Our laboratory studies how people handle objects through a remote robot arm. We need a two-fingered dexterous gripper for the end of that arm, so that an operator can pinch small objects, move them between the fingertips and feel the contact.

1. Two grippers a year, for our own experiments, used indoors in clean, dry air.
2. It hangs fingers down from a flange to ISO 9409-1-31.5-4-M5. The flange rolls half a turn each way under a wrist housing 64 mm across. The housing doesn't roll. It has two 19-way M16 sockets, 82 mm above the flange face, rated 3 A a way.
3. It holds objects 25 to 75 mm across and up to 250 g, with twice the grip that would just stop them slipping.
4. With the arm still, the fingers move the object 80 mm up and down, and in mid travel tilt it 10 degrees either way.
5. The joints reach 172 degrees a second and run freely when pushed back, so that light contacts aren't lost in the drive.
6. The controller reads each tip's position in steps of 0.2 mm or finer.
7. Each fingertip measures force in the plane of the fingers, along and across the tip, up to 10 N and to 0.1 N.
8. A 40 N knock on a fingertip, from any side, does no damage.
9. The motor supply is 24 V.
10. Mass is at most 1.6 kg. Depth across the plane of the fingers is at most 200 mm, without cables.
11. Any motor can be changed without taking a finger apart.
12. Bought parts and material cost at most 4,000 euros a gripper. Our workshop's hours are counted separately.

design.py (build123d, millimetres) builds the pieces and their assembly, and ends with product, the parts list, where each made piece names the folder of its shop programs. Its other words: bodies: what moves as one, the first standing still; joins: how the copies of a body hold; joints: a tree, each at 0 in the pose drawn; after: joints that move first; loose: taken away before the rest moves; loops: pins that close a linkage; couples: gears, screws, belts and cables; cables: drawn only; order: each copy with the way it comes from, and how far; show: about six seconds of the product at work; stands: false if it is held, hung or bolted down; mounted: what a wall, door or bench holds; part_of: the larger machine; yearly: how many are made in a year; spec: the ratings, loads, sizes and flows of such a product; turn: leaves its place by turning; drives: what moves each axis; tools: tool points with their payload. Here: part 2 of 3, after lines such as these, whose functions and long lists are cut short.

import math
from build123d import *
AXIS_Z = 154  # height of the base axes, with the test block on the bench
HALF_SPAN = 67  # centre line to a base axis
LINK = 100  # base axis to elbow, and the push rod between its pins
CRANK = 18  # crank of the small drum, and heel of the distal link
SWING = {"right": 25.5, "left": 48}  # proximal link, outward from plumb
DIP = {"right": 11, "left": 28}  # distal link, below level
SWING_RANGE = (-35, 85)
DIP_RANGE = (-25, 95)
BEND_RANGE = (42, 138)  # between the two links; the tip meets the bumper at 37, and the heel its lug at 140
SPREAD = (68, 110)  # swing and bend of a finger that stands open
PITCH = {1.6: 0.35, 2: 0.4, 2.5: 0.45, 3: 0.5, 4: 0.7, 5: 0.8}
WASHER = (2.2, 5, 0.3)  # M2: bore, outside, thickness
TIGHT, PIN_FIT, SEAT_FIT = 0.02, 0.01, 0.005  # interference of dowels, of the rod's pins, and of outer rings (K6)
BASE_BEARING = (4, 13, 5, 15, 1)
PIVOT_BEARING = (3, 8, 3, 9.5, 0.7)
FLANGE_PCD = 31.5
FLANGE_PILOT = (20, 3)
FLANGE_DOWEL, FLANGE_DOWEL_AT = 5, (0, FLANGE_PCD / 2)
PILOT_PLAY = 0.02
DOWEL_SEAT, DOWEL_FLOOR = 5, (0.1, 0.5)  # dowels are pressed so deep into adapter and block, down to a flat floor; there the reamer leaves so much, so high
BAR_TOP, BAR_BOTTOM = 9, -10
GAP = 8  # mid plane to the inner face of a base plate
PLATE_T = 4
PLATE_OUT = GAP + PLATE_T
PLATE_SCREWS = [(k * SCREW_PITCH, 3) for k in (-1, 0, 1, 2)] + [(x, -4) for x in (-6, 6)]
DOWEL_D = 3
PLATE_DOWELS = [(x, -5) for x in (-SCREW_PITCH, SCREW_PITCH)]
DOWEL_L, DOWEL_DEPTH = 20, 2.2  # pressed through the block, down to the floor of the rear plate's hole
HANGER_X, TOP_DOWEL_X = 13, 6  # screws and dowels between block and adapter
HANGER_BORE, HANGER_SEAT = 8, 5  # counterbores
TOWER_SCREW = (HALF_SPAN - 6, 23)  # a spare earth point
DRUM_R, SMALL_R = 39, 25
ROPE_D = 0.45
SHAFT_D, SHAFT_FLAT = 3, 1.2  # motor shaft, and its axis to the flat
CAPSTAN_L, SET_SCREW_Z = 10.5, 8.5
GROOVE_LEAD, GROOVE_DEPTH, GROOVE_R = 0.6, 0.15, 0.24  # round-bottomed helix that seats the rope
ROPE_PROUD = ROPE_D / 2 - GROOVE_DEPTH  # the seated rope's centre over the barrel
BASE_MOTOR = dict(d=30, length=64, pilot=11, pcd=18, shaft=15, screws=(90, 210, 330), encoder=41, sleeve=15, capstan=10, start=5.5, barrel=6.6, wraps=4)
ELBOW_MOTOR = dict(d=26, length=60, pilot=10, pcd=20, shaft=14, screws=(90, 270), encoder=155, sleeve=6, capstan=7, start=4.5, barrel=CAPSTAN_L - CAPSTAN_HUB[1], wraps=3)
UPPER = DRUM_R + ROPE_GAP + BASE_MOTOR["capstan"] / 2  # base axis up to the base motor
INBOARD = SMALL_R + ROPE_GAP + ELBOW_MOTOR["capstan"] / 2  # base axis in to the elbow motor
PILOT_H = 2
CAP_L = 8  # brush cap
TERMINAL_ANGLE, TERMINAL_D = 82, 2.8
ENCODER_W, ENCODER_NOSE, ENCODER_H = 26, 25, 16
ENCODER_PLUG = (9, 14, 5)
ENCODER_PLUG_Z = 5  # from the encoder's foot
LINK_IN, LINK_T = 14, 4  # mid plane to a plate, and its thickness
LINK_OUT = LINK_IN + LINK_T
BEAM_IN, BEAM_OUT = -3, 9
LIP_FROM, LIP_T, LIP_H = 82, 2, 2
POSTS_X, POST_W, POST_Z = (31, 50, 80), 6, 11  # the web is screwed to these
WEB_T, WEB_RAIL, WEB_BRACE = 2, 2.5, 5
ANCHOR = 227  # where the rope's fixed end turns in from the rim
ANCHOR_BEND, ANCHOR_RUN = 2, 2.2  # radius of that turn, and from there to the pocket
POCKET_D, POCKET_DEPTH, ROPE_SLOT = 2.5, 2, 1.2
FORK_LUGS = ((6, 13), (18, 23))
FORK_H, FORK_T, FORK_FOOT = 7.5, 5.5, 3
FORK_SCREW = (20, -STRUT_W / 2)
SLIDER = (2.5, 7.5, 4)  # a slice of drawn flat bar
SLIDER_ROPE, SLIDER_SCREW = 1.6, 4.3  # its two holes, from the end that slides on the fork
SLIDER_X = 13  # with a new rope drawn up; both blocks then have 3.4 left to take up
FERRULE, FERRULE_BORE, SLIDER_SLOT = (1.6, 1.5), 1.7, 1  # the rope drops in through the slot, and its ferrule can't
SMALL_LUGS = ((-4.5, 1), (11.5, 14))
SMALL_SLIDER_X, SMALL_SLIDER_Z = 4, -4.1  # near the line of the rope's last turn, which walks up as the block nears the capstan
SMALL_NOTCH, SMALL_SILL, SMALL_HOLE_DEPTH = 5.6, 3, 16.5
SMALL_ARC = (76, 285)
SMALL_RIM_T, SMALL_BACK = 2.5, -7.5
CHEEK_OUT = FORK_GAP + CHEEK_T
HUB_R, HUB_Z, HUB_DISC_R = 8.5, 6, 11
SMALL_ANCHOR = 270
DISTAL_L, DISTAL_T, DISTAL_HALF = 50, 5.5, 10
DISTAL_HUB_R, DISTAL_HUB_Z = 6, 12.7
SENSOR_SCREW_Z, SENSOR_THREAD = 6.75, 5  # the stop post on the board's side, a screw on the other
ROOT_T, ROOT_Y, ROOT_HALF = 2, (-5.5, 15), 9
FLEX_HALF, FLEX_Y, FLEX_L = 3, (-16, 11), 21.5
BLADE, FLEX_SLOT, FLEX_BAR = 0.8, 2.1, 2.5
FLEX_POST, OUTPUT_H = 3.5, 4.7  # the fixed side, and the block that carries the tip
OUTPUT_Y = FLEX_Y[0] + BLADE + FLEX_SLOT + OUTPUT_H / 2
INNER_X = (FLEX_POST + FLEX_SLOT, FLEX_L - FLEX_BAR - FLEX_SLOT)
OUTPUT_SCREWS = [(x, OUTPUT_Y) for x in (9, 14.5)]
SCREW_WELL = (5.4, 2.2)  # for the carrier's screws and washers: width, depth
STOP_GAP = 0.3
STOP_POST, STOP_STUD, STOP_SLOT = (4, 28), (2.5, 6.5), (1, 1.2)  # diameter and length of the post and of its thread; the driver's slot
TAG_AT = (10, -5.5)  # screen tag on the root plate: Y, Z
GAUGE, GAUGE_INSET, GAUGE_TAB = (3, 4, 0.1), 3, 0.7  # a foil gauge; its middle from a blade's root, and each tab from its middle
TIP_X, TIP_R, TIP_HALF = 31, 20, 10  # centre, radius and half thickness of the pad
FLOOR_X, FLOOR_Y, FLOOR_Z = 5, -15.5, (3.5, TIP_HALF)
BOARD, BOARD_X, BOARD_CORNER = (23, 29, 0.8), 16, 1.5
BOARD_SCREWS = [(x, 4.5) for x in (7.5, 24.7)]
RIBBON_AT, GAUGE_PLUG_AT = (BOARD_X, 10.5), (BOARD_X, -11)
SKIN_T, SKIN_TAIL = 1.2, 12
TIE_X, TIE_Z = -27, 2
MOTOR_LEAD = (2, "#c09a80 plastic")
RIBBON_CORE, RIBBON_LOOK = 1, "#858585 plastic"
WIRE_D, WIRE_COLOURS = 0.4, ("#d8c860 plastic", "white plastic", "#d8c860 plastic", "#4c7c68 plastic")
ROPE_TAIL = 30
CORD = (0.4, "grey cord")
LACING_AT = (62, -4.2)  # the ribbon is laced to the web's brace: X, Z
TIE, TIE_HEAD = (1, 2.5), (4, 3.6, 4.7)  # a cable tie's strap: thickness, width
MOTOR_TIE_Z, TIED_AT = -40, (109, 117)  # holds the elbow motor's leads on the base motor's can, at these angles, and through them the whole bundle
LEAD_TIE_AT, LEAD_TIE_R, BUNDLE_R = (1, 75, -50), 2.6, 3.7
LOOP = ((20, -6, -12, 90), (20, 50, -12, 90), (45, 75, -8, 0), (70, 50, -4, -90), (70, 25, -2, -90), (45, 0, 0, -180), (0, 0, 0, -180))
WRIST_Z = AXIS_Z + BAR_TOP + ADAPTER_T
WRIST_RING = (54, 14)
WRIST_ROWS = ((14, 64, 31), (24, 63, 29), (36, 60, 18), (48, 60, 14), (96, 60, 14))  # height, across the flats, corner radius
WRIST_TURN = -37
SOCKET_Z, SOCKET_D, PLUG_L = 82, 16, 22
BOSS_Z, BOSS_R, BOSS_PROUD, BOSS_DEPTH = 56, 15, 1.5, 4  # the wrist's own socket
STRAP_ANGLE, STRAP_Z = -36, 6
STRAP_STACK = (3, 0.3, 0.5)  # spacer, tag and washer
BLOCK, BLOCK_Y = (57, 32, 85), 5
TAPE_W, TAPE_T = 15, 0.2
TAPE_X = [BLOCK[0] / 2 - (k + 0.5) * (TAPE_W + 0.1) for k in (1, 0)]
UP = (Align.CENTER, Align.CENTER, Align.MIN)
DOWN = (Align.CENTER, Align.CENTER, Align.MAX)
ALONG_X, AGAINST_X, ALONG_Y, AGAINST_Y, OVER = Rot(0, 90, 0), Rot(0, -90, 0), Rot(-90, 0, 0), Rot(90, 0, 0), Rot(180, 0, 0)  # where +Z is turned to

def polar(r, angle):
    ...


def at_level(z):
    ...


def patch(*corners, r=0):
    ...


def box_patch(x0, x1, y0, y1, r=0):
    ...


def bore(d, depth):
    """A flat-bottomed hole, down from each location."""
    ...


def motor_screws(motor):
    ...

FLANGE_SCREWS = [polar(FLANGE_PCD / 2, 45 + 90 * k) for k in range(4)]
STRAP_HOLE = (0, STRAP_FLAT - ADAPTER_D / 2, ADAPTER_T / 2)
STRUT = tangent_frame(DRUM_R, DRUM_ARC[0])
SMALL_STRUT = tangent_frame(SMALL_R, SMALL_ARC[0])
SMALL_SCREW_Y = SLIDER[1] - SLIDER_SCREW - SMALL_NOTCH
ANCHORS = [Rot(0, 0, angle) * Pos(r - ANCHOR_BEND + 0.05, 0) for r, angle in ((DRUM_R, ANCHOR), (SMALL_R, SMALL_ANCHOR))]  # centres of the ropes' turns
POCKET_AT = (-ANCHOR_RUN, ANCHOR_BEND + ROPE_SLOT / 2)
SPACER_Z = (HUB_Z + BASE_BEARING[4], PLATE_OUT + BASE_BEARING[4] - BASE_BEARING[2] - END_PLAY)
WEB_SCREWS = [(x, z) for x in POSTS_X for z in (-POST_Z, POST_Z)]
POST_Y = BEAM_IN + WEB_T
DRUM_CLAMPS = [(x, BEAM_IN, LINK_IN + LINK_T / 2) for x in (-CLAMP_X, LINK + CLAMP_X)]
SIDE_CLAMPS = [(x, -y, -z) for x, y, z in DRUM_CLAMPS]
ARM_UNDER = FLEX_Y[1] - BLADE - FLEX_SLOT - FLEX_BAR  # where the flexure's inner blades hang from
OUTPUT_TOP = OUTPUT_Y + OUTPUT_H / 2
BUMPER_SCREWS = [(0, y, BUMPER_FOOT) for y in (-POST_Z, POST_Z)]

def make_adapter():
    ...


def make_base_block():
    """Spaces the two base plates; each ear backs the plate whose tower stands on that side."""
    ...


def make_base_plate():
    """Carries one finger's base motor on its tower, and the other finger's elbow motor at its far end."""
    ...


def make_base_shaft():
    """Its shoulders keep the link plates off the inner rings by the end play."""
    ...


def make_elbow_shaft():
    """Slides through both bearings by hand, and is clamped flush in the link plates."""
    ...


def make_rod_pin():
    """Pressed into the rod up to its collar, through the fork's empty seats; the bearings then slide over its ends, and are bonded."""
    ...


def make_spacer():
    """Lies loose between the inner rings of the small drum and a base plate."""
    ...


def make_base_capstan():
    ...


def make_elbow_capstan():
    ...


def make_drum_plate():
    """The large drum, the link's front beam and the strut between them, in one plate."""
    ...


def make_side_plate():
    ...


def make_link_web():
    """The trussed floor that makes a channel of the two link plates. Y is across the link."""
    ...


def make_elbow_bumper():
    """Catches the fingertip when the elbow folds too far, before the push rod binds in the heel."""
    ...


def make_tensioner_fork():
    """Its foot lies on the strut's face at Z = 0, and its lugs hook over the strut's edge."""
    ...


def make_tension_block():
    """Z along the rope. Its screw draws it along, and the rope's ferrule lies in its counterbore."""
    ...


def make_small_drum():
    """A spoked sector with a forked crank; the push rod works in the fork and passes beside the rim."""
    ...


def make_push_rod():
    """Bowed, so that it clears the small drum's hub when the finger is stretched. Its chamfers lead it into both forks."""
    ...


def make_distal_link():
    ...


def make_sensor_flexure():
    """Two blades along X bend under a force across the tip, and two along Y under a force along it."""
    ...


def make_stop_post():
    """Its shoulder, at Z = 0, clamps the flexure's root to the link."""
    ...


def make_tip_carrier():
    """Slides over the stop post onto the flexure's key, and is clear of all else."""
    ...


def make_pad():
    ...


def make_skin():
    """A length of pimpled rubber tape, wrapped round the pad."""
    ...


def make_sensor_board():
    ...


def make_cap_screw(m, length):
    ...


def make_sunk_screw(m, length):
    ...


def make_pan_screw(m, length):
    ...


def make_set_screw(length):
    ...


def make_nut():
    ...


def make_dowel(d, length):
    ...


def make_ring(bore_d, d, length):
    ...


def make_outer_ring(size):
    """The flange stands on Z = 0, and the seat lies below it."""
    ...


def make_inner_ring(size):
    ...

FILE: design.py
def make_stator(motor):
    """The face is at Z = 0, with the shaft toward +Z."""
    r, length = motor["d"] / 2, motor["length"] - CAP_L
    with BuildPart() as stator:
        Cylinder(r, length, align=DOWN)
        chamfer(stator.edges().sort_by(Axis.Z)[-1], 0.5)
        Cylinder((motor["pilot"] - PILOT_PLAY) / 2, PILOT_H, align=UP)
        with Locations((0, 0, -7), (0, 0, -length / 2)):
            Torus(r, 0.4, mode=Mode.SUBTRACT)  # rolled seams of the can
        with Locations((0, 0, -6)):
            bore(motor["d"] - 7, length)
        Hole(SHAFT_D / 2 + 0.03)
        with Locations(*motor_screws(motor)):
            bore(2, 5)
    return stator.part


def make_rotor(motor):
    with BuildPart() as rotor:
        with Locations((0, 0, motor["shaft"])):
            Cylinder(SHAFT_D / 2, motor["shaft"] + motor["length"] + ENCODER_H / 2, align=DOWN)
            with Locations((SHAFT_FLAT, 0, 0)):
                Box(SHAFT_D, SHAFT_D, 4, align=(Align.MIN, Align.CENTER, Align.MAX), mode=Mode.SUBTRACT)
        with Locations((0, 0, -6.05)):
            Cylinder(motor["d"] / 2 - 4, motor["length"] - CAP_L - 6.1, align=DOWN)
        with Locations((0, 0, -motor["length"] - ENCODER_H / 2)):
            Cylinder(ENCODER_W / 2 - 3, 1, align=UP)  # code wheel
    return rotor.part


def make_brush_cap(motor):
    """Z = 0 is the motor's tail. Its two terminals wear long sleeves."""
    with BuildPart() as cap:
        Cylinder(motor["d"] / 2, CAP_L, align=UP)
        chamfer(cap.edges().sort_by(Axis.Z)[0], 0.8)
        with Locations(*[Rot(0, 0, a) * Pos(0, 0, CAP_L / 2) * ALONG_X for a in (-TERMINAL_ANGLE, TERMINAL_ANGLE)]):
            Cylinder(TERMINAL_D / 2, motor["d"] / 2 + motor["sleeve"], align=UP)
        Hole(SHAFT_D / 2 + 0.03)
    return cap.part


def encoder_outline(inset):
    r = ENCODER_W / 2 - inset
    with BuildSketch() as outline:
        Circle(r)
        add(patch((0, -r), (ENCODER_NOSE - inset, -r, 1), (ENCODER_NOSE - inset, r, 1), (0, r)))
    return outline.sketch


def make_encoder():
    """Its foot is at Z = 0, its cover toward -Z, and its socket toward +X."""
    with BuildPart() as encoder:
        extrude(encoder_outline(0), -ENCODER_H + 1)
        extrude(at_level(1 - ENCODER_H) * (encoder_outline(0.6) - encoder_outline(3)), -1)
        with Locations((0, 0, 1 - ENCODER_H)):
            Cylinder(8, 1, align=DOWN)
        with Locations((0, 0, -ENCODER_H)):
            Box(1, 7, 1.2, mode=Mode.SUBTRACT)  # slot of the cover's centring plug
        with Locations((ENCODER_NOSE, 0, -ENCODER_H)):
            Box(10, ENCODER_W - 8, 5, mode=Mode.SUBTRACT)
        with Locations(*[(ENCODER_NOSE - 4, y, 0) for y in (2.3 - ENCODER_W / 2, ENCODER_W / 2 - 2.3)]):
            Hole(1)
        with Locations((0, 0, -2)):
            bore(ENCODER_W - 4, ENCODER_H - 6)
        bore(SHAFT_D + 1, 2)
        with Locations((ENCODER_NOSE, 0, -ENCODER_PLUG_Z)):
            Box(6, *ENCODER_PLUG[1:], mode=Mode.SUBTRACT)
    return encoder.part


def make_encoder_plug():
    length, width, height = ENCODER_PLUG
    with BuildPart() as plug:
        with Locations((length / 2 - 1.5, 0, 0)):
            Box(length + 3, width + TIGHT, height + TIGHT)
        with Locations(*[(length / 2 + 1, 2.54 * k, -height / 2) for k in range(-2, 3)]):
            Box(4, 1.2, 1, mode=Mode.SUBTRACT)  # contact windows
    return plug.part


def make_board_plug(ways):
    """A side-entry socket of 1 mm pitch with its plug in it; the wires leave toward -Y."""
    with BuildPart() as plug:
        Box(ways + 2, 4.3, 2.9, align=UP)
        with Locations((0, -2.5, 0.3)):
            Box(ways + 1, 2, 2.4, align=UP)
    return plug.part


def make_gauge():
    with BuildPart() as gauge:
        Box(*GAUGE, align=UP)
    return gauge.part


def make_solder_tag(m, ring, bend, tail, wide, eye, rise):
    with BuildPart() as tag:
        Cylinder(ring / 2, 0.3, align=UP)
        with Locations((bend / 2, 0, 0)):
            Box(bend, wide, 0.3, align=UP)
        with Locations(Pos(bend, 0, 0.15) * ALONG_Y):
            Cylinder(0.15, wide)
        with Locations(Pos(bend, 0, 0.15) * Rot(0, -rise, 0)):
            with Locations(((tail - wide / 2) / 2, 0, 0)):
                Box(tail - wide / 2, wide, 0.3)
            with Locations((tail - wide / 2, 0, 0)):
                Cylinder(wide / 2, 0.3)
                Cylinder(eye / 2, 1, mode=Mode.SUBTRACT)
        Hole(m / 2 + 0.1)
    return tag.part


def make_cable_tie():
    """A slack loop round the distal link's brace."""
    with BuildPart() as tie:
        with BuildSketch():
            for r, mode in ((5.5 + TIE[0], Mode.ADD), (5.5, Mode.SUBTRACT)):
                with BuildSketch(mode=mode):
                    with Locations((0, -0.8)):
                        Circle(r)
                    with Locations((0, -9)):
                        Circle(r - 4.5)
                    make_hull()
        extrude(amount=TIE[1] / 2, both=True)
        with Locations(Pos(0, -12.6) * Rot(0, 0, 35)):
            Box(*TIE_HEAD)
    return tie.part


def make_tight_tie(r, *leads):
    """Drawn up round a can or a bundle, and over the leads that lie on it at these angles. Its head is toward +Y."""
    with BuildPart() as tie:
        with BuildSketch():
            for more, mode in ((TIE[0], Mode.ADD), (0, Mode.SUBTRACT)):
                with BuildSketch(mode=mode):
                    Circle(r + more)
                    if leads:
                        with Locations(*[polar(r + MOTOR_LEAD[0] / 2, angle) for angle in leads]):
                            Circle(MOTOR_LEAD[0] / 2 + more)
                        make_hull()
        extrude(amount=TIE[1] / 2, both=True)
        with Locations(Rot(0, 0, -25 if leads else 0) * Pos(0, r + (TIE[0] + TIE_HEAD[1]) / 2)):
            Box(*TIE_HEAD)
    return tie.part


def make_test_block():
    with BuildPart() as block:
        Box(*BLOCK)
    return block.part


def make_tape():
    with BuildPart() as tape:
        Box(TAPE_W, BLOCK[1] + 2 * TAPE_T, BLOCK[2] + 2 * TAPE_T)
        Box(*BLOCK, mode=Mode.SUBTRACT)
    return tape.part


WRIST_FACE = WRIST_ROWS[-1][1] / 2
WRIST_TAG = Rot(0, 0, STRAP_ANGLE) * Pos(WRIST_RING[0] / 2, 0, STRAP_Z) * ALONG_X
WRIST_BOSS = Rot(0, 0, WRIST_TURN) * Pos(WRIST_FACE + BOSS_PROUD, 0, BOSS_Z) * ALONG_X
WRIST_SOCKETS = [Rot(0, 0, WRIST_TURN + a) * Pos(WRIST_FACE, 0, SOCKET_Z) * ALONG_X for a in (90, -90)]


def make_wrist():
    """The end of the carrying arm, with its tool flange at Z = 0. The ring, which has the strap's tag, rolls with the hand; the housing, which has the sockets, doesn't."""
    turned = Rot(0, 0, WRIST_TURN)
    with BuildPart() as wrist:
        with BuildSketch():
            Circle(WRIST_RING[0] / 2)
        extrude(amount=WRIST_RING[1])
        with Locations((0, 0, WRIST_RING[1] - 1.5), (0, 0, WRIST_RING[1] - 3.5)):
            Torus(WRIST_RING[0] / 2, 0.5, mode=Mode.SUBTRACT)
        sections = [turned * Pos(0, 0, z) * box_patch(-w / 2, w / 2, -w / 2, w / 2, r) for z, w, r in WRIST_ROWS]
        loft(sections[:-1])
        extrude(sections[-2], WRIST_ROWS[-1][0] - WRIST_ROWS[-2][0])
        with Locations(WRIST_BOSS):
            Cylinder(BOSS_R, BOSS_PROUD + BOSS_DEPTH, align=DOWN)
            bore(21, BOSS_DEPTH)
        with Locations(turned * Pos(0, -WRIST_FACE, BOSS_Z) * AGAINST_Y):
            Box(20, 26, 0.6)  # rating plate
        with Locations(OVER):
            bore(FLANGE_PILOT[0], FLANGE_PILOT[1] + 1)
            with Locations((0, -FLANGE_PCD / 2)):
                bore(FLANGE_DOWEL, 6)
            with Locations(*FLANGE_SCREWS):
                bore(5, 9)
        with Locations(WRIST_TAG):
            bore(3, 7)
        with Locations(*WRIST_SOCKETS):
            bore(SOCKET_D, 8)
    return wrist.part


def make_wrist_socket():
    with BuildPart() as socket:
        Cylinder(10.5, 5, align=UP)
        with Locations((0, 0, 5)):
            bore(18, 3.5)
        with PolarLocations(5.5, 7):
            Cylinder(1, 4, align=UP)
    return socket.part


def make_harness_plug():
    with BuildPart() as plug:
        Cylinder(SOCKET_D / 2, 7, align=DOWN)
        Cylinder(10, 9, align=UP)
        Cylinder(8.5, PLUG_L, align=UP)
        chamfer(plug.edges().sort_by(Axis.Z)[-1], 1)
        with PolarLocations(10.2, 18):
            Cylinder(0.6, 9, align=UP, mode=Mode.SUBTRACT)  # grip of the coupling ring
    return plug.part


# ---------------------------------------------------------------- Places

class Finger:

    def __init__(self, name, number):
        self.name, self.number = name, number
        self.swing, self.dip = SWING[name], DIP[name]
        self.base = Rot(0, 0, 180 * number) * Pos(HALF_SPAN, 0, AXIS_Z) * Rot(90, 0, 0)
        self.plate = self.base * Pos(-HALF_SPAN, 0, GAP)
        self.link = self.base * Rot(0, 0, self.swing - 90)
        self.crank = self.base * Rot(0, 0, self.dip)
        self.rod = self.base * Pos(*polar(CRANK, self.dip)) * Rot(0, 0, self.swing - 90)
        self.distal = self.base * Pos(*polar(LINK, self.swing - 90)) * Rot(0, 0, self.dip)
        self.tip = self.distal * Pos(-DISTAL_L, 0, 0) * Rot(0, 180, 0)
        self.board = self.tip * Pos(0, 0, FLOOR_Z[1])
        self.web = self.link * Pos(0, POST_Y, 0) * AGAINST_Y
        self.fork = self.link * STRUT * Pos(0, 0, LINK_OUT)
        self.lugs = self.crank * SMALL_STRUT * Pos(0, 0, SMALL_SLIDER_Z)
        self.upper = self.base * Pos(0, UPPER, GAP)
        self.lower = self.base * Pos(-INBOARD, 0, -PLATE_OUT)
        self.motors = ((self.upper, BASE_MOTOR), (self.lower, ELBOW_MOTOR))
        self.tails = [place * Pos(0, 0, -motor["length"]) * Rot(0, 0, motor["encoder"]) for place, motor in self.motors]
        self.sliders = [self.fork * Pos(SLIDER_X, 0, 0) * ALONG_X, self.lugs * Pos(SMALL_SLIDER_X, SLIDER[1] - SMALL_NOTCH, 0) * OVER * ALONG_X]
        self.anchors = [drum * anchor * Pos(0, 0, z + POCKET_DEPTH - FERRULE[0] / 2) for drum, anchor, z in zip((self.link, self.crank), ANCHORS, (LINK_IN, SMALL_BACK))]
        self.socket = WRIST * WRIST_SOCKETS[number]
        self.loop = [self.socket * Pos(-up, aside, PLUG_L + out) * Rot(0, -heading, 0) for out, up, aside, heading in LOOP]
        self.lead_tie = self.base * Pos(LEAD_TIE_AT) * Rot(0, 0, -10) * AGAINST_X

    def copies(self, piece, each=1):
        """The names of this finger's copies of a piece that each finger has so many of."""
        return [f"{piece}-{self.number * each + k + 1}" for k in range(each)]

    def one(self, piece):
        return self.copies(piece)[0]

    def body(self, part):
        return f"{self.name} {part}"


def point(frame, x=0, y=0, z=0):
    return [round(v, 3) for v in (frame * Pos(x, y, z)).position]


def way(frame, x=0, y=0, z=0):
    return [round(v, 4) for v in ((frame * Pos(x, y, z)).position - frame.position).normalized()]


def both_sides(frame, z):
    return [frame * Pos(0, 0, z), frame * OVER * Pos(0, 0, z)]


WRIST = Pos(0, 0, WRIST_Z)
ADAPTER = Pos(0, 0, AXIS_Z + BAR_TOP)
BAR = Pos(0, 0, AXIS_Z) * Rot(90, 0, 0)
FINGERS = RIGHT, LEFT = Finger("right", 0), Finger("left", 1)
ADAPTER_TAG = ADAPTER * Pos(STRAP_HOLE) * AGAINST_Y
STRAP_TAGS = [ADAPTER_TAG * Pos(0, 0, STRAP_STACK[0]) * Rot(0, 0, 100), WRIST * WRIST_TAG * Rot(0, 0, 30)]
BLOCK_AT = Pos(sum(point(f.tip, TIP_X)[0] for f in FINGERS) / 2, BLOCK_Y, BLOCK[2] / 2 + TAPE_T)
SCREEN_TAG = Pos(0, *TAG_AT) * AGAINST_X
GAUGES = [Pos(x, y) * turn for y, turn in zip(FLEX_Y, (AGAINST_Y, ALONG_Y)) for x in (FLEX_POST + GAUGE_INSET, FLEX_L - FLEX_BAR - GAUGE_INSET)]
GAUGES += [Pos(x, y) * turn * Rot(0, 0, 90) for x, turn in ((INNER_X[0] + BLADE, ALONG_X), (INNER_X[1] - BLADE, AGAINST_X)) for y in (OUTPUT_TOP + GAUGE_INSET, ARM_UNDER - GAUGE_INSET)]

if __name__ == "__main__":
    wrist, wrist_socket, harness_plug, adapter, base_block, base_plate = make_wrist(), make_wrist_socket(), make_harness_plug(), make_adapter(), make_base_block(), make_base_plate()
    drum_plate, side_plate, link_web, elbow_bumper, tensioner_fork, tension_block = make_drum_plate(), make_side_plate(), make_link_web(), make_elbow_bumper(), make_tensioner_fork(), make_tension_block()
    small_drum, push_rod, rod_pin, distal_link, base_shaft, elbow_shaft, spacer = make_small_drum(), make_push_rod(), make_rod_pin(), make_distal_link(), make_base_shaft(), make_elbow_shaft(), make_spacer()
    sensor_flexure, tip_carrier, pad, skin, sensor_board, gauge, stop_post = make_sensor_flexure(), make_tip_carrier(), make_pad(), make_skin(), make_sensor_board(), make_gauge(), make_stop_post()
    base_capstan, elbow_capstan, encoder, encoder_plug = make_base_capstan(), make_elbow_capstan(), make_encoder(), make_encoder_plug()
    base_stator, base_rotor, base_cap = make_stator(BASE_MOTOR), make_rotor(BASE_MOTOR), make_brush_cap(BASE_MOTOR)
    elbow_stator, elbow_rotor, elbow_cap = make_stator(ELBOW_MOTOR), make_rotor(ELBOW_MOTOR), make_brush_cap(ELBOW_MOTOR)
    base_outer, base_inner, pivot_outer, pivot_inner = make_outer_ring(BASE_BEARING), make_inner_ring(BASE_BEARING), make_outer_ring(PIVOT_BEARING), make_inner_ring(PIVOT_BEARING)
    sunk_2x6, sunk_2x8, sunk_25x6, sunk_25x8, sunk_5x14 = (make_sunk_screw(*size) for size in ((2, 6), (2, 8), (2.5, 6), (2.5, 8), (5, 14)))
    cap_16x6, cap_16x8, cap_2x3, cap_2x10, cap_2x16, cap_2x20, cap_25x6, cap_4x20 = (make_cap_screw(*size) for size in ((1.6, 6), (1.6, 8), (2, 3), (2, 10), (2, 16), (2, 20), (2.5, 6), (4, 20)))
    pan_16x4, pan_2x6, pan_2x8, pan_3x6, pan_3x8 = (make_pan_screw(*size) for size in ((1.6, 4), (2, 6), (2, 8), (3, 6), (3, 8)))
    set_2x3, set_2x4, nut, washer = make_set_screw(3), make_set_screw(4), make_nut(), make_ring(*WASHER)
    dowel_3x10, dowel_3x20, dowel_5x10 = make_dowel(DOWEL_D, 10), make_dowel(DOWEL_D, DOWEL_L), make_dowel(FLANGE_DOWEL, 10)
    motor_tie, lead_tie, bundle_tie = make_tight_tie(BASE_MOTOR["d"] / 2, *TIED_AT), make_tight_tie(LEAD_TIE_R), make_tight_tie(BUNDLE_R)
    strap_tag, screen_tag, ferrule = make_solder_tag(3, 5.5, 4.5, 7.5, 3, 1.4, 0), make_solder_tag(2, 4.2, 3, 6, 2.2, 1, 45), make_ring(ROPE_D, *FERRULE)
    ribbon_plug, gauge_plug, cable_tie, tape = make_board_plug(4), make_board_plug(8), make_cable_tie(), make_tape()
    base_seats = [place for f in FINGERS for z in (PLATE_OUT, HUB_Z) for place in both_sides(f.base, z)]
    pivot_seats = [place for f in FINGERS for frame, z in ((f.distal, DISTAL_HUB_Z), (f.rod * Pos(LINK, 0), CHEEK_OUT), (f.rod, CHEEK_OUT)) for place in both_sides(frame, z)]

    assembly = Compound(children=[
        WRIST * wrist,  # Arm wrist-1
        WRIST * WRIST_BOSS * Pos(0, 0, -BOSS_DEPTH) * wrist_socket,  # Wrist socket-1
        *[f.socket * harness_plug for f in FINGERS],  # Harness plug
        ADAPTER * adapter,  # Adapter-1
        WRIST * Pos(*FLANGE_DOWEL_AT, -DOWEL_SEAT) * dowel_5x10,  # Flange dowel-1
        *[ADAPTER * Pos(p) * OVER * sunk_5x14 for p in FLANGE_SCREWS],  # Flange screw
        BAR * base_block,  # Base block-1
        *[ADAPTER * Pos(x, 0, -DOWEL_SEAT) * dowel_3x10 for x in (-TOP_DOWEL_X, TOP_DOWEL_X)],  # Adapter dowel
        *[BAR * Pos(x, BAR_BOTTOM + HANGER_SEAT) * AGAINST_Y * cap_4x20 for x in (-HANGER_X, HANGER_X)],  # Hanger screw
        *[BAR * Pos(*p, -GAP - DOWEL_DEPTH) * dowel_3x20 for p in PLATE_DOWELS],  # Plate dowel
        *[f.plate * base_plate for f in FINGERS],  # Base plate
        *[f.plate * Pos(*p, PLATE_T) * sunk_25x8 for f in FINGERS for p in PLATE_SCREWS],  # Plate screw
        *[f.plate * Pos(*TOWER_SCREW, PLATE_T) * sunk_25x6 for f in FINGERS],  # Tower screw
        ADAPTER_TAG * make_ring(3.2, 6, STRAP_STACK[0]),  # Strap spacer-1
        *[place * strap_tag for place in STRAP_TAGS],  # Strap tag
        STRAP_TAGS[0] * Pos(0, 0, STRAP_STACK[1]) * make_ring(3.2, 7, STRAP_STACK[2]),  # Strap washer-1
        STRAP_TAGS[0] * Pos(0, 0, sum(STRAP_STACK[1:])) * pan_3x8,  # Adapter strap screw-1
        STRAP_TAGS[1] * Pos(0, 0, STRAP_STACK[1]) * pan_3x6,  # Wrist strap screw-1
        *[f.upper * base_stator for f in FINGERS],  # Base motor stator
        *[f.upper * base_rotor for f in FINGERS],  # Base motor rotor
        *[f.tails[0] * base_cap for f in FINGERS],  # Base motor cap
        *[f.tails[0] * encoder for f in FINGERS],  # Base encoder
        *[f.lower * elbow_stator for f in FINGERS],  # Elbow motor stator
        *[f.lower * elbow_rotor for f in FINGERS],  # Elbow motor rotor
        *[f.tails[1] * elbow_cap for f in FINGERS],  # Elbow motor cap
        *[f.tails[1] * encoder for f in FINGERS],  # Elbow encoder
        *[tail * Pos(ENCODER_NOSE, 0, -ENCODER_PLUG_Z) * encoder_plug for f in FINGERS for tail in f.tails],  # Encoder plug
        *[place * Pos(*p, PLATE_T) * sunk_2x8 for f in FINGERS for place, motor in f.motors for p in motor_screws(motor)],  # Motor screw
        *[f.upper * Pos(0, 0, BASE_MOTOR["start"]) * base_capstan for f in FINGERS],  # Base capstan
        *[f.lower * Pos(0, 0, ELBOW_MOTOR["start"]) * elbow_capstan for f in FINGERS],  # Elbow capstan
        *[place * Pos(SHAFT_FLAT + 3, 0, motor["start"] + SET_SCREW_Z) * ALONG_X * set_2x3 for f in FINGERS for place, motor in f.motors],  # Set screw
        *[place * base_outer for place in base_seats],  # Base bearing outer ring
        *[place * base_inner for place in base_seats],  # Base bearing inner ring
        *[f.base * base_shaft for f in FINGERS],  # Base shaft
        *[place * spacer for f in FINGERS for place in both_sides(f.base, SPACER_Z[0])],  # Spacer
        *[f.link * drum_plate for f in FINGERS],  # Drum plate
        *[f.link * side_plate for f in FINGERS],  # Side plate
        *[f.web * link_web for f in FINGERS],  # Link web
        *[f.web * Pos(*p, WEB_T) * sunk_2x6 for f in FINGERS for p in WEB_SCREWS if p[0] != POSTS_X[1]],  # Web screw
        *[f.web * Pos(POSTS_X[1], 0, WEB_T) * elbow_bumper for f in FINGERS],  # Elbow bumper
        *[f.web * Pos(POSTS_X[1], 0, WEB_T) * Pos(p) * washer for f in FINGERS for p in BUMPER_SCREWS],  # Bumper washer
        *[f.web * Pos(POSTS_X[1], 0, WEB_T + WASHER[2]) * Pos(p) * cap_2x10 for f in FINGERS for p in BUMPER_SCREWS],  # Bumper screw
        *[f.link * Pos(p) * AGAINST_Y * cap_16x8 for f in FINGERS for p in DRUM_CLAMPS],  # Drum clamp screw
        *[f.link * Pos(p) * ALONG_Y * cap_16x6 for f in FINGERS for p in SIDE_CLAMPS],  # Side clamp screw
        *[f.fork * tensioner_fork for f in FINGERS],  # Tensioner fork
        *[f.fork * Pos(*FORK_SCREW, FORK_FOOT) * pan_2x6 for f in FINGERS],  # Fork screw
        *[place * tension_block for f in FINGERS for place in f.sliders],  # Tension block
        *[f.fork * Pos(FORK_LUGS[1][1], SLIDER_SCREW) * ALONG_X * cap_2x20 for f in FINGERS],  # Base tension screw
        *[f.lugs * Pos(SMALL_LUGS[1][1], SMALL_SCREW_Y) * ALONG_X * cap_2x16 for f in FINGERS],  # Elbow tension screw
        *[place * AGAINST_X * nut for f in FINGERS for place in (f.fork * Pos(FORK_LUGS[0][0], SLIDER_SCREW), f.lugs * Pos(SMALL_LUGS[1][0], SMALL_SCREW_Y))],  # Lock nut
        *[place * Pos(0, SLIDER_ROPE, SLIDER[0] - FERRULE[1]) * ferrule for f in FINGERS for place in f.sliders],  # Tension ferrule
        *[place * Pos(POCKET_AT) * ALONG_X * Pos(0, 0, -FERRULE[1] / 2) * ferrule for f in FINGERS for place in f.anchors],  # Anchor ferrule
        *[f.crank * small_drum for f in FINGERS],  # Small drum
        *[f.rod * push_rod for f in FINGERS],  # Push rod
        *[f.rod * Pos(x, 0) * rod_pin for f in FINGERS for x in (LINK, 0)],  # Rod pin
        *[place * pivot_outer for place in pivot_seats],  # Pivot bearing outer ring
        *[place * pivot_inner for place in pivot_seats],  # Pivot bearing inner ring
        *[f.distal * elbow_shaft for f in FINGERS],  # Elbow shaft
        *[f.distal * distal_link for f in FINGERS],  # Distal link
        *[f.tip * sensor_flexure for f in FINGERS],  # Sensor flexure
        *[f.tip * Pos(ROOT_T, 0, -SENSOR_SCREW_Z) * ALONG_X * cap_25x6 for f in FINGERS],  # Sensor screw
        *[f.tip * Pos(ROOT_T, 0, SENSOR_SCREW_Z) * ALONG_X * stop_post for f in FINGERS],  # Stop post
        *[f.tip * Pos(INNER_X[1] + STOP_GAP + 4, OUTPUT_Y) * ALONG_X * set_2x4 for f in FINGERS],  # Stop screw
        *[f.tip * place * gauge for f in FINGERS for place in GAUGES],  # Strain gauge
        *[f.tip * SCREEN_TAG * screen_tag for f in FINGERS],  # Screen tag
        *[f.tip * SCREEN_TAG * Pos(0, 0, STRAP_STACK[1]) * cap_2x3 for f in FINGERS],  # Screen screw
        *[f.tip * tip_carrier for f in FINGERS],  # Tip carrier
        *[f.board * Pos(*p, -SCREW_WELL[1]) * washer for f in FINGERS for p in OUTPUT_SCREWS],  # Carrier washer
        *[f.board * Pos(*p, WASHER[2] - SCREW_WELL[1]) * pan_2x8 for f in FINGERS for p in OUTPUT_SCREWS],  # Carrier screw
        *[f.board * sensor_board for f in FINGERS],  # Sensor board
        *[f.board * Pos(*p, BOARD[2]) * pan_16x4 for f in FINGERS for p in BOARD_SCREWS],  # Board screw
        *[f.board * Pos(*RIBBON_AT, BOARD[2]) * ribbon_plug for f in FINGERS],  # Ribbon plug
        *[f.board * Pos(*GAUGE_PLUG_AT, BOARD[2]) * gauge_plug for f in FINGERS],  # Gauge plug
        *[f.tip * Pos(TIP_X, 0, -TIP_HALF) * pad for f in FINGERS],  # Pad
        *[f.tip * skin for f in FINGERS],  # Skin
        *[f.distal * Pos(TIE_X, 0, TIE_Z) * cable_tie for f in FINGERS],  # Cable tie
        *[f.base * Pos(0, UPPER, MOTOR_TIE_Z) * motor_tie for f in FINGERS],  # Motor tie
        *[f.lead_tie * lead_tie for f in FINGERS],  # Lead tie
        *[f.loop[0] * bundle_tie for f in FINGERS],  # Bundle tie
        BLOCK_AT * make_test_block(),  # Test block-1
        *[BLOCK_AT * Pos(x, 0, 0) * tape for x in TAPE_X],  # Tape
    ])


# ---------------------------------------------------------------- Product

MAGENTA = "#a02050 anodised aluminium"
BASE_SERVO = "ironless DC servomotor 30 x 64, 24 V, 22 W, 50 mNm at 1.1 A, with optical encoder 500 lines, 5 V"
ELBOW_SERVO = "ironless DC servomotor 26 x 60, graphite brushes, 24 V, 40 W, 55 mNm at 1.6 A, with optical encoder 500 lines, 5 V"
BASE_BALLS, PIVOT_BALLS = (f"flanged ball bearing {size}, radial play MC4" for size in ("F624ZZ 4 x 13 x 5", "F693 3 x 8 x 3"))
ARM_WRIST = "wrist of the carrying arm, tool flange ISO 9409-1-31.5-4-M5, with two 19-way user sockets"
TIP_FORCE = 10  # the sensors' range, N; the bearings and the stops take four times that
BASE_RATIO = (DRUM_R + ROPE_D / 2) / (BASE_MOTOR["capstan"] / 2 + ROPE_PROUD)
ELBOW_RATIO = (SMALL_R + ROPE_D / 2) / (ELBOW_MOTOR["capstan"] / 2 + ROPE_PROUD)


def made(folder, material="aluminium 6061-T6", finish=MAGENTA, **more):
    return {"folder": folder, "material": material, "finish": finish, **more}


def bought(name, material, finish, grams, **more):
    return {"bought": name, "material": material, "finish": finish, "grams": grams, **more}


def screw(name):
    return {"bought": name, "finish": "stainless steel"}


def thread(frame, d, depth, pitch=None, male=False):
    return {"male": male, "d": d, "pitch": pitch or PITCH[d], "from": point(frame), "to": point(frame, z=-depth)}


PIECES = {
    "Adapter": made("adapter"),
    "Base block": made("base_block"),
    "Base plate": made("base_plate"),
    "Drum plate": made("drum_plate"),
    "Side plate": made("side_plate"),
    "Link web": made("link_web"),
    "Tensioner fork": made("tensioner_fork"),
    "Small drum": made("small_drum"),
    "Push rod": made("push_rod"),
    "Distal link": made("distal_link", threads=[thread(Pos(-DISTAL_L, 0, z) * AGAINST_X, STOP_STUD[0], SENSOR_THREAD) for z in (-SENSOR_SCREW_Z, SENSOR_SCREW_Z)]),
    "Elbow bumper": made("elbow_bumper", "PC", "clear"),
    "Tension block": made("tension_block", "brass C360", "nickel", threads=[thread(Pos(0, SLIDER_SCREW, SLIDER[0]), 2, SLIDER[0])]),
    "Base capstan": made("base_capstan", "brass C360", "brass"),
    "Elbow capstan": made("elbow_capstan", "brass C360", "brass"),
    "Base shaft": made("base_shaft", "stainless steel 17-4PH", "stainless steel"),
    "Elbow shaft": made("elbow_shaft", "stainless steel 17-4PH", "stainless steel"),
    "Rod pin": made("rod_pin", "stainless steel 303", "stainless steel"),
    "Spacer": made("spacer", "stainless steel 303", "stainless steel"),
    "Stop post": made("stop_post", "stainless steel 303", "stainless steel", threads=[thread(Pos(0, 0, -1), STOP_STUD[0], STOP_STUD[1] - 1, male=True)]),
    "Sensor flexure": made("sensor_flexure", "aluminium 7075-T6", "aluminium"),
    "Tip carrier": made("tip_carrier", "ABS", "#dcdcd6 plastic"),
    "Pad": made("pad", "foam", "#dcc584 foam"),
    "Sensor board": made("sensor_board", "FR4", "#26282a plastic"),
    "Skin": bought("pimpled rubber grip tape 20 x 1.8, self-adhesive, cut 115 long", "rubber NR", "#9a7050 rubber", 3.4),
    "Test block": bought("wooden toy block 57 x 32 x 85, painted", "pine", "#d2ba5a paint", 75, prop=True),
    "Tape": bought("PVC insulating tape 15 x 0.2", "PVC", "black plastic", 0.9, prop=True, flexible=True),
    "Arm wrist": bought(ARM_WRIST, "aluminium", "black paint", 600, threads=[
        *[thread(Pos(p) * OVER, 5, 9) for p in FLANGE_SCREWS], thread(WRIST_TAG, 3, 7), *[thread(place, SOCKET_D, 8, 0.75) for place in WRIST_SOCKETS]]),
    "Wrist socket": bought(ARM_WRIST, "aluminium", "blackened steel", 5),
    "Harness plug": bought("circular cable plug M16, 19 ways, keyed, 3 A, with cable clamp", "brass", "nickel", 22, threads=[thread(Pos(), SOCKET_D, 7, 0.75, True)]),
    "Base motor stator": bought(BASE_SERVO, "steel", "#77746c steel", 165, threads=[thread(Pos(p), 2, 5) for p in motor_screws(BASE_MOTOR)]),
    "Base motor rotor": bought(BASE_SERVO, "steel", "steel", 40),
    "Base motor cap": bought(BASE_SERVO, "PA6-GF30", "black plastic", 15),
    "Base encoder": bought(BASE_SERVO, "PC", "#22282a plastic", 15),
    "Elbow motor stator": bought(ELBOW_SERVO, "steel", "#77746c steel", 120, threads=[thread(Pos(p), 2, 5) for p in motor_screws(ELBOW_MOTOR)]),
    "Elbow motor rotor": bought(ELBOW_SERVO, "steel", "steel", 35),
    "Elbow motor cap": bought(ELBOW_SERVO, "PA6-GF30", "black plastic", 15),
    "Elbow encoder": bought(ELBOW_SERVO, "PC", "#22282a plastic", 15),
    "Encoder plug": bought("friction plug, 5 ways, 2.54 mm pitch, keyed", "PA6", "#74384a plastic", 1),
    "Base bearing outer ring": bought(BASE_BALLS, "bearing steel", "steel", 2.9),
    "Base bearing inner ring": bought(BASE_BALLS, "bearing steel", "steel", 0.6),
    "Pivot bearing outer ring": bought(PIVOT_BALLS, "bearing steel", "dark grey steel", 0.6),
    "Pivot bearing inner ring": bought(PIVOT_BALLS, "bearing steel", "steel", 0.15),
    "Tension ferrule": bought("crimp ferrule for 0.45 mm wire rope", "copper", "copper", 0.03),
    "Anchor ferrule": bought("crimp ferrule for 0.45 mm wire rope", "copper", "copper", 0.03),
    "Strain gauge": bought("foil strain gauge 350 ohm, 1.5 mm grid", "polyimide", "#c08a30 plastic", 0.01),
    "Ribbon plug": bought("wire-to-board connector SH, 4 ways, 1 mm pitch, side entry, keyed", "PA6", "dark grey plastic", 0.2),
    "Gauge plug": bought("wire-to-board connector SH, 8 ways, 1 mm pitch, side entry, keyed", "PA6", "#b02840 plastic", 0.3),
    "Motor tie": bought("cable tie 2.5 x 160, nylon, 80 N", "pa66", "black plastic", 0.45, flexible=True),
    **{f"{name} tie": bought("cable tie 2.5 x 100, nylon, 80 N", "pa66", "black plastic", 0.3, flexible=True) for name in ("Cable", "Lead", "Bundle")},
    "Strap tag": bought("solder tag M3, straight", "brass, tinned", "tinned", 0.1),
    "Screen tag": bought("solder tag M2, tail bent up 45 deg", "brass, tinned", "tinned", 0.06),
    "Strap spacer": bought("aluminium round spacer M3 x 3, plain, outside 6", "aluminium", "plain aluminium", 0.16),
    "Strap washer": screw("ISO7089 M3"),
    "Adapter strap screw": screw("ISO7045 M3x8"),
    "Wrist strap screw": screw("ISO7045 M3x6"),
    "Flange screw": screw("ISO10642 M5x14"),
    "Hanger screw": screw("ISO4762 M4x20"),
    "Plate screw": screw("ISO10642 M2.5x8"),
    "Tower screw": screw("ISO10642 M2.5x6"),
    "Motor screw": screw("ISO10642 M2x8"),
    "Set screw": screw("ISO4026 M2x3"),
    "Web screw": screw("ISO10642 M2x6"),
    "Bumper screw": screw("ISO4762 M2x10"),
    "Bumper washer": screw("ISO7089 M2"),
    "Drum clamp screw": screw("ISO4762 M1.6x8"),
    "Side clamp screw": screw("ISO4762 M1.6x6"),
    "Fork screw": screw("ISO7045 M2x6"),
    "Base tension screw": screw("ISO4762 M2x20"),
    "Elbow tension screw": screw("ISO4762 M2x16"),
    "Lock nut": screw("ISO4032 M2"),
    "Sensor screw": screw("ISO4762 M2.5x6"),
    "Stop screw": screw("ISO4026 M2x4"),
    "Screen screw": screw("ISO4762 M2x3"),
    "Carrier screw": screw("ISO7045 M2x8"),
    "Carrier washer": screw("ISO7089 M2"),
    "Board screw": screw("ISO7045 M1.6x4"),
    "Flange dowel": screw("ISO2338 5x10"),
    "Adapter dowel": screw("ISO2338 3x10"),
    "Plate dowel": screw("ISO2338 3x20"),
}


def rings(f, size):
    """A finger's outer and inner rings, drum side first. Base: plates, small drum. Pivot: elbow, heel, crank."""
    return [f.copies(f"{size} bearing {ring} ring", {"Base": 4, "Pivot": 6}[size]) for ring in ("outer", "inner")]

def bodies(f):
    (base_outer, base_inner), (outer, inner) = rings(f, "Base"), rings(f, "Pivot")
    slides = list(zip(*(f.copies(piece, 2) for piece in ("Tension block", "Tension ferrule", "Anchor ferrule", "Lock nut"))))
    having = lambda counts: [name for piece, each in counts.items() for name in f.copies(piece, each)]
    return {
        f.body("proximal"): [*having({"Drum plate": 1, "Side plate": 1, "Link web": 1, "Web screw": 4, "Elbow bumper": 1, "Bumper screw": 2, "Bumper washer": 2, "Drum clamp screw": 2, "Side clamp screw": 2,
                                      "Tensioner fork": 1, "Fork screw": 1, "Base tension screw": 1, "Base shaft": 1, "Spacer": 2, "Elbow shaft": 1}), *slides[0], *base_inner, *inner[:2]],
        f.body("drum"): [*having({"Small drum": 1, "Elbow tension screw": 1}), *slides[1], *base_outer[2:], *outer[4:]],
        f.body("rod"): [*having({"Push rod": 1, "Rod pin": 2}), *inner[2:]],
        f.body("distal"): [*having({"Distal link": 1, "Sensor flexure": 1, "Sensor screw": 1, "Stop post": 1, "Stop screw": 1, "Strain gauge": 8, "Screen tag": 1, "Screen screw": 1, "Tip carrier": 1, "Carrier screw": 2,
                                    "Carrier washer": 2, "Sensor board": 1, "Board screw": 2, "Ribbon plug": 1, "Gauge plug": 1, "Pad": 1, "Skin": 1, "Cable tie": 1}), *outer[:4]],
        f.body("base rotor"): [f.one("Base motor rotor"), f.one("Base capstan"), f.copies("Set screw", 2)[0]],
        f.body("elbow rotor"): [f.one("Elbow motor rotor"), f.one("Elbow capstan"), f.copies("Set screw", 2)[1]],
    }


def joins(f):
    base_outer, (outer, inner) = rings(f, "Base")[0], rings(f, "Pivot")
    pins = f.copies("Rod pin", 2)
    pressed = [*zip(base_outer, (f.one("Base plate"), FINGERS[1 - f.number].one("Base plate"), f.one("Small drum"), f.one("Small drum"))),
               *zip(outer, [f.one("Distal link")] * 4 + [f.one("Small drum")] * 2),
               *[(pin, f.one("Push rod")) for pin in pins],
               *zip(f.copies("Encoder plug", 2), (f.one("Base encoder"), f.one("Elbow encoder")))]  # these two hold by their contacts and pull out by hand
    glued = [(f.one("Pad"), f.one("Tip carrier")), (f.one("Skin"), f.one("Pad")), (f.one("Skin"), f.one("Tip carrier")), *[(g, f.one("Sensor flexure")) for g in f.copies("Strain gauge", 8)],
             *[(ring, pins[k // 2]) for k, ring in enumerate(inner[2:])]]
    return [*[[*pair, "press"] for pair in pressed], *[[*pair, "glue"] for pair in glued],
            *[[f.one(plate), f.one(shaft), "clamp"] for plate in ("Drum plate", "Side plate") for shaft in ("Base shaft", "Elbow shaft")],
            *[[f.one(plug), f.one("Sensor board"), "solder"] for plug in ("Ribbon plug", "Gauge plug")],
            [f.one("Motor tie"), f.one("Base motor stator"), "tie"],
            [f.one("Cable tie"), f.one("Distal link"), "tie"]]  # the tie hangs slack, and only guides the ribbon


def joints(f):
    # The two ranges depend on each other: the controller also keeps the distal link within DIP_RANGE
    bend = 90 + f.dip - f.swing
    clear = angles(FINGERS[1 - f.number], *SPREAD)
    hinge = lambda name, on, moves, frame, **more: {"name": f.body(name), "type": "hinge", "on": on, "moves": f.body(moves), "at": point(frame), "axis": way(f.base, z=1), **more}
    return [hinge("base", "frame", "proximal", f.base, range=[a - f.swing for a in SWING_RANGE], after={**clear, f.body("elbow"): 90 + DIP_RANGE[0] - SWING_RANGE[0] - bend}),
            hinge("elbow", f.body("proximal"), "distal", f.distal, range=[a - bend for a in BEND_RANGE], after={**clear, f.body("base"): 90 + DIP_RANGE[0] - BEND_RANGE[0] - f.swing}),
            hinge("small drum", "frame", "drum", f.base),
            hinge("crank pin", f.body("drum"), "rod", f.rod),
            hinge("base motor", "frame", "base rotor", f.upper),
            hinge("elbow motor", "frame", "elbow rotor", f.lower)]


def put(copies, frame, x=0, y=0, z=0, travel=20):
    return {"put": [copies] if isinstance(copies, str) else list(copies), "from": way(frame, x, y, z), "travel": travel}


def motor_steps(f, k):
    """The capstan is set on the bench. An elbow motor's screws are laid into the gap between the plates, and driven through the key ways."""
    name, place, split = ("Base", "Elbow")[k], f.motors[k][0], len(BASE_MOTOR["screws"])
    screws = f.copies("Motor screw", split + len(ELBOW_MOTOR["screws"]))
    sideways = [{"put": [screw], "path": [[9 * v for v in way(place, z=1)], [8 * v for v in way(place, y=side)]]} for screw, side in zip(screws[split:], (1, -1))]
    return [{"group": f.body(f"{name.lower()} servo"), "steps": [
                {"put": [f.one(f"{name} {part}") for part in ("motor stator", "motor rotor", "motor cap", "encoder")]},
                put(f.one(f"{name} capstan"), place, z=1), put(f.copies("Set screw", 2)[k], place, x=1, travel=6)]},
            put("@" + f.body(f"{name.lower()} servo"), place, z=-1),
            *([put(screws[:split], place, z=1)], sideways)[k],
            put(f.copies("Encoder plug", 2)[k], f.tails[k], x=1, travel=8)]


def bearing_steps(f, size, first):
    outer, inner = rings(f, size)
    return [put([outer[first + k], inner[first + k]], f.base, z=side, travel=10) for k, side in enumerate((1, -1))]


def with_washers(f, name, frame, **toward):
    """Each screw comes with its washer on it."""
    pairs = list(enumerate(zip(f.copies(f"{name} screw", 2), f.copies(f"{name} washer", 2))))
    back = {axis: -v for axis, v in toward.items()}
    return [step for k, (screw, washer) in pairs for step in (
        {"group": f"{screw} with washer", "steps": [{"put": [screw]}, put(washer, frame, **back, travel=12)]}, put(f"@{screw} with washer", frame, **toward, travel=12))]


def slide_steps(f, k):
    """The rope is laid into its block, and the block between the lugs."""
    name, lugs = f.body(("base slide", "elbow slide")[k]), (f.fork, f.lugs)[k]
    return [{"group": name, "steps": [{"put": [f.copies("Tension block", 2)[k]]}, put(f.copies("Tension ferrule", 2)[k], lugs, x=1, travel=4)]}, put("@" + name, lugs, y=1, travel=10)]


def finger_steps(f):
    anchored, nuts, pins = (f.copies(piece, 2) for piece in ("Anchor ferrule", "Lock nut", "Rod pin"))
    gauges = f.copies("Strain gauge", 8)
    return [
        {"group": f.body("linkage"), "steps": [
            {"put": [f.one("Small drum")]}, *bearing_steps(f, "Base", 2),
            put(f.one("Push rod"), f.crank, x=1), put(pins[1], f.base, z=1, travel=14), *bearing_steps(f, "Pivot", 4),
            put(f.one("Distal link"), f.rod, x=1), put(pins[0], f.base, z=1, travel=14), *bearing_steps(f, "Pivot", 2), *bearing_steps(f, "Pivot", 0),
            *slide_steps(f, 1), put(nuts[1], f.lugs, y=1, travel=8), put(f.one("Elbow tension screw"), f.lugs, x=1, travel=18)]},
        put("@" + f.body("linkage"), f.base, x=1, y=-0.15, travel=60),
        put(f.one("Base shaft"), f.base, z=1, travel=40),
        *[put(name, f.base, z=side, travel=14) for name, side in zip(f.copies("Spacer", 2), (1, -1))],
        *bearing_steps(f, "Base", 0),
        # The elbow rope hangs in its block. While the drum lies open it is looped over the capstan's end, anchored and drawn up
        put(anchored[1], f.base, z=-1, travel=5),
        put(f.one("Elbow shaft"), f.base, z=1, travel=40),
        {"group": f.body("large drum"), "steps": [
            {"put": [f.one("Drum plate")]}, put(f.one("Tensioner fork"), f.base, z=1, travel=10), put(f.one("Fork screw"), f.base, z=1, travel=10), put(anchored[0], f.base, z=-1, travel=5)]},
        put("@" + f.body("large drum"), f.base, z=1, travel=25),
        put(f.one("Side plate"), f.base, z=-1),
        put(f.one("Link web"), f.link, y=-1, travel=8), put(f.copies("Web screw", 4), f.link, y=-1, travel=8),
        put(f.one("Elbow bumper"), f.link, y=-1, travel=8), *with_washers(f, "Bumper", f.link, y=-1),
        put(f.copies("Drum clamp screw", 2), f.link, y=-1, travel=10), put(f.copies("Side clamp screw", 2), f.link, y=1, travel=10),
        # The base rope is anchored; it is wound on its capstan, laid into its block and drawn up
        *slide_steps(f, 0), put(f.one("Base tension screw"), f.fork, x=1, travel=22), put(nuts[0], f.fork, x=-1, travel=4),
        {"group": f.body("sensor"), "steps": [
            {"put": [f.one("Sensor flexure")]}, *[put(gauges[k:k + 2], f.tip * GAUGES[k], z=1, travel=3) for k in range(0, 8, 2)], put(f.one("Stop screw"), f.tip, x=1, travel=6),
            put(f.one("Screen tag"), f.tip, x=-1, travel=6), put(f.one("Screen screw"), f.tip, x=-1, travel=6)]},
        put("@" + f.body("sensor"), f.tip, x=1), put([f.one("Sensor screw"), f.one("Stop post")], f.tip, x=1, travel=25),
        put(f.one("Tip carrier"), f.tip, x=1, travel=30), *with_washers(f, "Carrier", f.tip, z=1),
        {"group": f.body("board"), "steps": [{"put": [f.one("Sensor board")]}, put([f.one("Ribbon plug"), f.one("Gauge plug")], f.tip, z=1, travel=6)]},
        put("@" + f.body("board"), f.tip, z=1, travel=10), put(f.copies("Board screw", 2), f.tip, z=1, travel=8),
        put(f.one("Pad"), f.tip, x=1, travel=10), {"put": [f.one("Skin")], "in_place": "wound"},
        {"put": [f.one("Cable tie"), f.one("Motor tie")], "in_place": "tied"},
    ]


def run(d, finish, *stations):
    """A cable through stations (body, frame, point, heading); without a heading it runs from the station before toward the next."""
    spots = [Vector(point(frame, *p)) for _, frame, p, *_ in stations]
    through = []
    for k, (body, frame, _, *heading) in enumerate(stations):
        if heading:
            toward = way(frame, *heading[0])
        else:
            toward = [round(v, 4) for v in ((spots[k + 1] - spots[k]).normalized() + (spots[k] - spots[k - 1]).normalized()).normalized()]
        through.append([body, list(spots[k]), toward])
    return {"d": d, "finish": finish, "through": through}


def rope(f, k):
    """From its pocket along the rim, round the capstan, and on along the rim to the tension block.

    Over a drum's travel the wraps walk up to 1.6 along the capstan, and stay in its groove and on the rim.
    """
    (place, motor), drum, rotor = f.motors[k], f.body(("proximal", "drum")[k]), f.body(("base rotor", "elbow rotor")[k])
    frame, lugs, r, anchor = ((f.link, f.fork, DRUM_R, ANCHOR), (f.crank, f.lugs, SMALL_R, SMALL_ANCHOR))[k]
    face, first_turn = ((GAP, 3.75), (-PLATE_OUT, 2))[k]
    z0, z1 = (face + motor["start"] + GROOVE_LEAD * (first_turn + n) for n in (0, motor["wraps"]))
    toward, contact, leave = ((90, 180 - f.swing, LIP_FROM), (180, 180 - f.dip, SMALL_ARC[0] + 10))[k]
    r, small, bend = r + ROPE_D / 2, motor["capstan"] / 2 + ROPE_PROUD, ANCHOR_BEND + ROPE_D / 2
    on_rim = lambda a, z: (drum, frame, (*polar(r, a), z), (*polar(1, a - 90), 0))
    arc = lambda a, b, z, n: [on_rim(a + (b - a) * i / n, z) for i in range(n + 1)]
    fixed_end = [(drum, f.anchors[k], *station) for station in ((POCKET_AT, (1, 0, 0)), ((0, bend), (1, 0, 0)), ((bend, 0), (0, -1, 0)))]
    steps = 6 * motor["wraps"]
    wraps = [(rotor if i == steps // 2 else "frame", place, (*polar(small, toward + 180 + 60 * i), z0 + (z1 - z0) * i / steps - face), (*polar(1, toward + 270 + 60 * i), 0)) for i in range(steps + 1)]
    entry = ((FORK_LUGS[0][0] + 1, SLIDER_ROPE - 0.1), (1, 0.05, 0)) if k == 0 else ((0, ROPE_D * 0.6), (1, 0, 0))
    tail = [(drum, lugs, (SLIDER_X + SLIDER[0] + 0.7, SLIDER_ROPE + 1, 2), (0, 0.8, 0.6)), (drum, lugs, (SLIDER_X + 3, FORK_H, 3), (0, 1, 0)), (drum, lugs, (SLIDER_X + 2, ROPE_TAIL, 3), (0, 1, 0))] if (k, f) == (0, RIGHT) else []
    return run(ROPE_D, "stainless steel", *fixed_end, *arc(anchor - 20, contact + 12, z0, 3), *wraps, *arc(contact - 12, leave, z1, 3),
               (drum, lugs, *entry), (drum, f.sliders[k], (0, SLIDER_ROPE, SLIDER[0] - 0.5), (0, 0, 1)), *tail)


def ribbon(ways, across, *stations):
    """A flat cable, core by core. across gives, by station, the way its width lies there; between these it doesn't twist."""
    middle, cores, side = run(RIBBON_CORE, RIBBON_LOOK, *stations), [[] for _ in range(ways)], None
    for k, (body, spot, toward) in enumerate(middle["through"]):
        side = Vector(way(stations[k][1], *across[k])) if k in across else side
        side = (side - Vector(toward) * side.dot(Vector(toward))).normalized()
        for i, core in enumerate(cores):
            core.append([body, [round(v, 3) for v in Vector(spot) + side * RIBBON_CORE * (i - (ways - 1) / 2)], toward])
    return [{**middle, "through": core} for core in cores]


def to_plug(f, x, y):
    """A lead's stations in the service loop, at its place in the bundle."""
    return [("frame", place, (x, y, 0), (0, 0, 1)) for place in f.loop]


def motor_leads(f):
    """Two leads and an encoder ribbon from each motor are tied over the base motor, and rise in the service loop."""
    free = lambda *spots: [("frame", f.base, p) for p in spots]
    sleeve = lambda k, side: ("frame", f.tails[k] * Rot(0, 0, side * TERMINAL_ANGLE), (f.motors[k][1]["d"] / 2 + f.motors[k][1]["sleeve"], 0, CAP_L / 2), (1, 0, 0))
    plug = lambda k: ("frame", f.tails[k], (ENCODER_NOSE + ENCODER_PLUG[0], 0, -ENCODER_PLUG_Z), (1, 0, 0))
    tied = lambda y: ("frame", f.lead_tie, (0, y, 0), (0, 0, 1))
    on_can = lambda k: [("frame", f.upper, (*polar((BASE_MOTOR["d"] + MOTOR_LEAD[0]) / 2, TIED_AT[k]), MOTOR_TIE_Z - GAP + z), (0, 0, -1)) for z in (2, -2)]
    return [run(*MOTOR_LEAD, sleeve(0, -1), *free((32, 23, -47), (35, 35, -40), (24, 54, -41), (13, 69, -48)), tied(-1.5), *free((-11, 79, -50)), *to_plug(f, 2.5, -1)),
            run(*MOTOR_LEAD, sleeve(0, 1), *free((-19, 79, -52)), *to_plug(f, -2.5, 1)),
            run(*MOTOR_LEAD, sleeve(1, -1), *free((-17, 28, -58), (-25, 28, -42), (-40, 29, -38), (-34, 43, -30), (-14, 59, -27)), *on_can(0), *free((-7, 70, -49)), *to_plug(f, -2.5, -1)),
            run(*MOTOR_LEAD, sleeve(1, 1), *free((-49, -20, -69), (-58, -5, -70), (-55, 18, -58), (-44, 37, -42), (-31, 49, -33), (-16, 58, -30)), *on_can(1), *free((-10, 69, -50)), *to_plug(f, 2.5, 1)),
            *ribbon(5, {0: (0, 1, 0), 2: (0, 0, 1), 5: (0, 1, 0)}, plug(0), *free((28, 75, -59), (18, 77, -54)), tied(0), *free((-10, 81, -50)), *to_plug(f, 1, 0)),
            *ribbon(5, {0: (0, 1, 0), 5: (0, 1, 0)}, plug(1), *free((-63, 27, -74), (-48, 38, -64), (-33, 60, -58), (-21, 78, -52)), *to_plug(f, 0, 0))]


def sensor_lead(f):
    """Over the board, woven through the distal link, in a loop under the elbow, up the channel, and in a loop round the base axis."""
    tip, distal, link, base = (lambda *s, frame=frame, body=body: (body, frame, *s) for frame, body in (
        (f.tip, f.body("distal")), (f.distal, f.body("distal")), (f.link, f.body("proximal")), (f.base, "frame")))
    x, y = RIBBON_AT
    top = FLOOR_Z[1] + BOARD[2]
    flat = (0, 0, 1)
    return ribbon(4, {0: (-1, 0, 0), 5: flat, 6: flat, 8: flat, 10: flat, 12: flat, 13: flat, 21: (0, 1, 0)},
                  tip((x, y - 3.5, top + 1.6), (0, -1, 0)), tip((x, -4, top + 4.5), (0, -1, 0.1)), tip((x - 2, -14, top + 5)), tip((4, -19, top + 1)),
                  distal((-44, -10, -6)), distal((-37, 0, -4.5)), distal((TIE_X, 5.2, -4.5)), distal((-17, -1, -4.5)),
                  distal((-2, -11, -6)), distal((12, -8, -9)), link((104, 16, -9)), link((88, 13, -7)), link((LACING_AT[0], POST_Y + RIBBON_CORE / 2, LACING_AT[1]), (-1, 0, 0)),
                  link((49, 3, -5)), link((38, 9.5, -8.5)), link((26, 13, -15)), link((8, 13, -22)),
                  base((-6, 16, -24)), base((-22, 34, -22)), base((-24, 62, -34)), base((-18, 78, -46)), *to_plug(f, -1, 0))


def lacing(f):
    """A turn of cord round the web's brace and the sensor's ribbon, which keeps the ribbon off the push rod."""
    (x, z), half = LACING_AT, WEB_BRACE - 0.6
    low, high = BEAM_IN - CORD[0], POST_Y + RIBBON_CORE + CORD[0]
    turn = [((x, high, z), (0, 0, 1)), ((x, BEAM_IN + WEB_T / 2, z + half), (0, -1, 0)), ((x, low - CORD[0], z), (0, 0, -1)), ((x, BEAM_IN + WEB_T / 2, z - half), (0, 1, 0))]
    return run(*CORD, *[(f.body("proximal"), f.link, *station) for station in (*turn, turn[0])])


def gauge_wires(f):
    """Two bridges of four gauges: a wire from the plug to each gauge's first tab, and a link from its second tab to the next one's first."""
    tip = lambda *s: (f.body("distal"), f.tip, *s)
    tabs, seconds = ([Vector(point(place, x, z=0.45)) + Vector(0, 0, -1.3) for place in GAUGES] for x in (-GAUGE_TAB, GAUGE_TAB))
    wires = []
    for k, (tab, second) in enumerate(zip(tabs, seconds)):
        x, low = GAUGE_PLUG_AT[0] + k - 3.5, -TIP_R + 1.6 + 0.6 * (k % 2)
        depth, other = -6 - 0.45 * k, tabs[k // 4 * 4 + (1, 3, 0, 2)[k % 4]]
        rise = [tip((tab.X + 2 * (-1) ** k, tab.Y - 4, depth))] if tab.Y > FLEX_Y[0] else []
        wires.append(run(WIRE_D, WIRE_COLOURS[k % 4], tip((x, GAUGE_PLUG_AT[1] - 3.5, FLOOR_Z[1] + 2.5), (0, -1, 0)), tip((x, low, FLOOR_Z[1] - 1), (0, 0, -1)), tip((x - 1, low - 0.5, -4), (0, 0, -1)),
                         tip(((x + tab.X) / 2 + (-1) ** k * -2, low + 3, depth - 1)), *rise, tip(tuple(tab), (0, 0, 1))))
        bow = (second + other) / 2 + Vector((other - second).Y, (second - other).X, 0).normalized() * 2 * (-1) ** k
        wires.append(run(WIRE_D, WIRE_COLOURS[(k + 1) % 4], tip(tuple(second), (0, 0, -1)), tip((bow.X, min(max(bow.Y, FLEX_Y[0]), FLEX_Y[1] - 2), -7 - 0.5 * (k % 4))), tip(tuple(other), (0, 0, 1))))
    return [*wires, screen_wire(f)]


def screen_wire(f):
    """Ties the flexure to the bridges' 0 V, at the plug's last way."""
    tip = lambda *s: (f.body("distal"), f.tip, *s)
    x, y = GAUGE_PLUG_AT[0] + 3.5, GAUGE_PLUG_AT[1] - 3.5
    return run(WIRE_D, WIRE_COLOURS[3], (f.body("distal"), f.tip * SCREEN_TAG, (4.2, 0, 1.7), (-0.3, 0, 1)), tip((-4.5, 9.5, -6.5)), tip((-0.5, 8, -10.5)), tip((6, 2, -10.5)), tip((17, -12, -10)),
               tip((x + 0.8, -18, -3), (0, 0, 1)), tip((x + 0.6, -18, FLOOR_Z[1]), (0, 0, 1)), tip((x, y, FLOOR_Z[1] + 2.9), (0, 1, 0)))


def skin_thread(f):
    return run(*CORD, (f.body("distal"), f.tip, (SKIN_TAIL, -TIP_R - SKIN_T / 2, 0), (-1, 0.3, 0)), (f.body("distal"), f.distal, (TIE_X + 6, -5, TIE_Z), (1, 0.4, 0)))
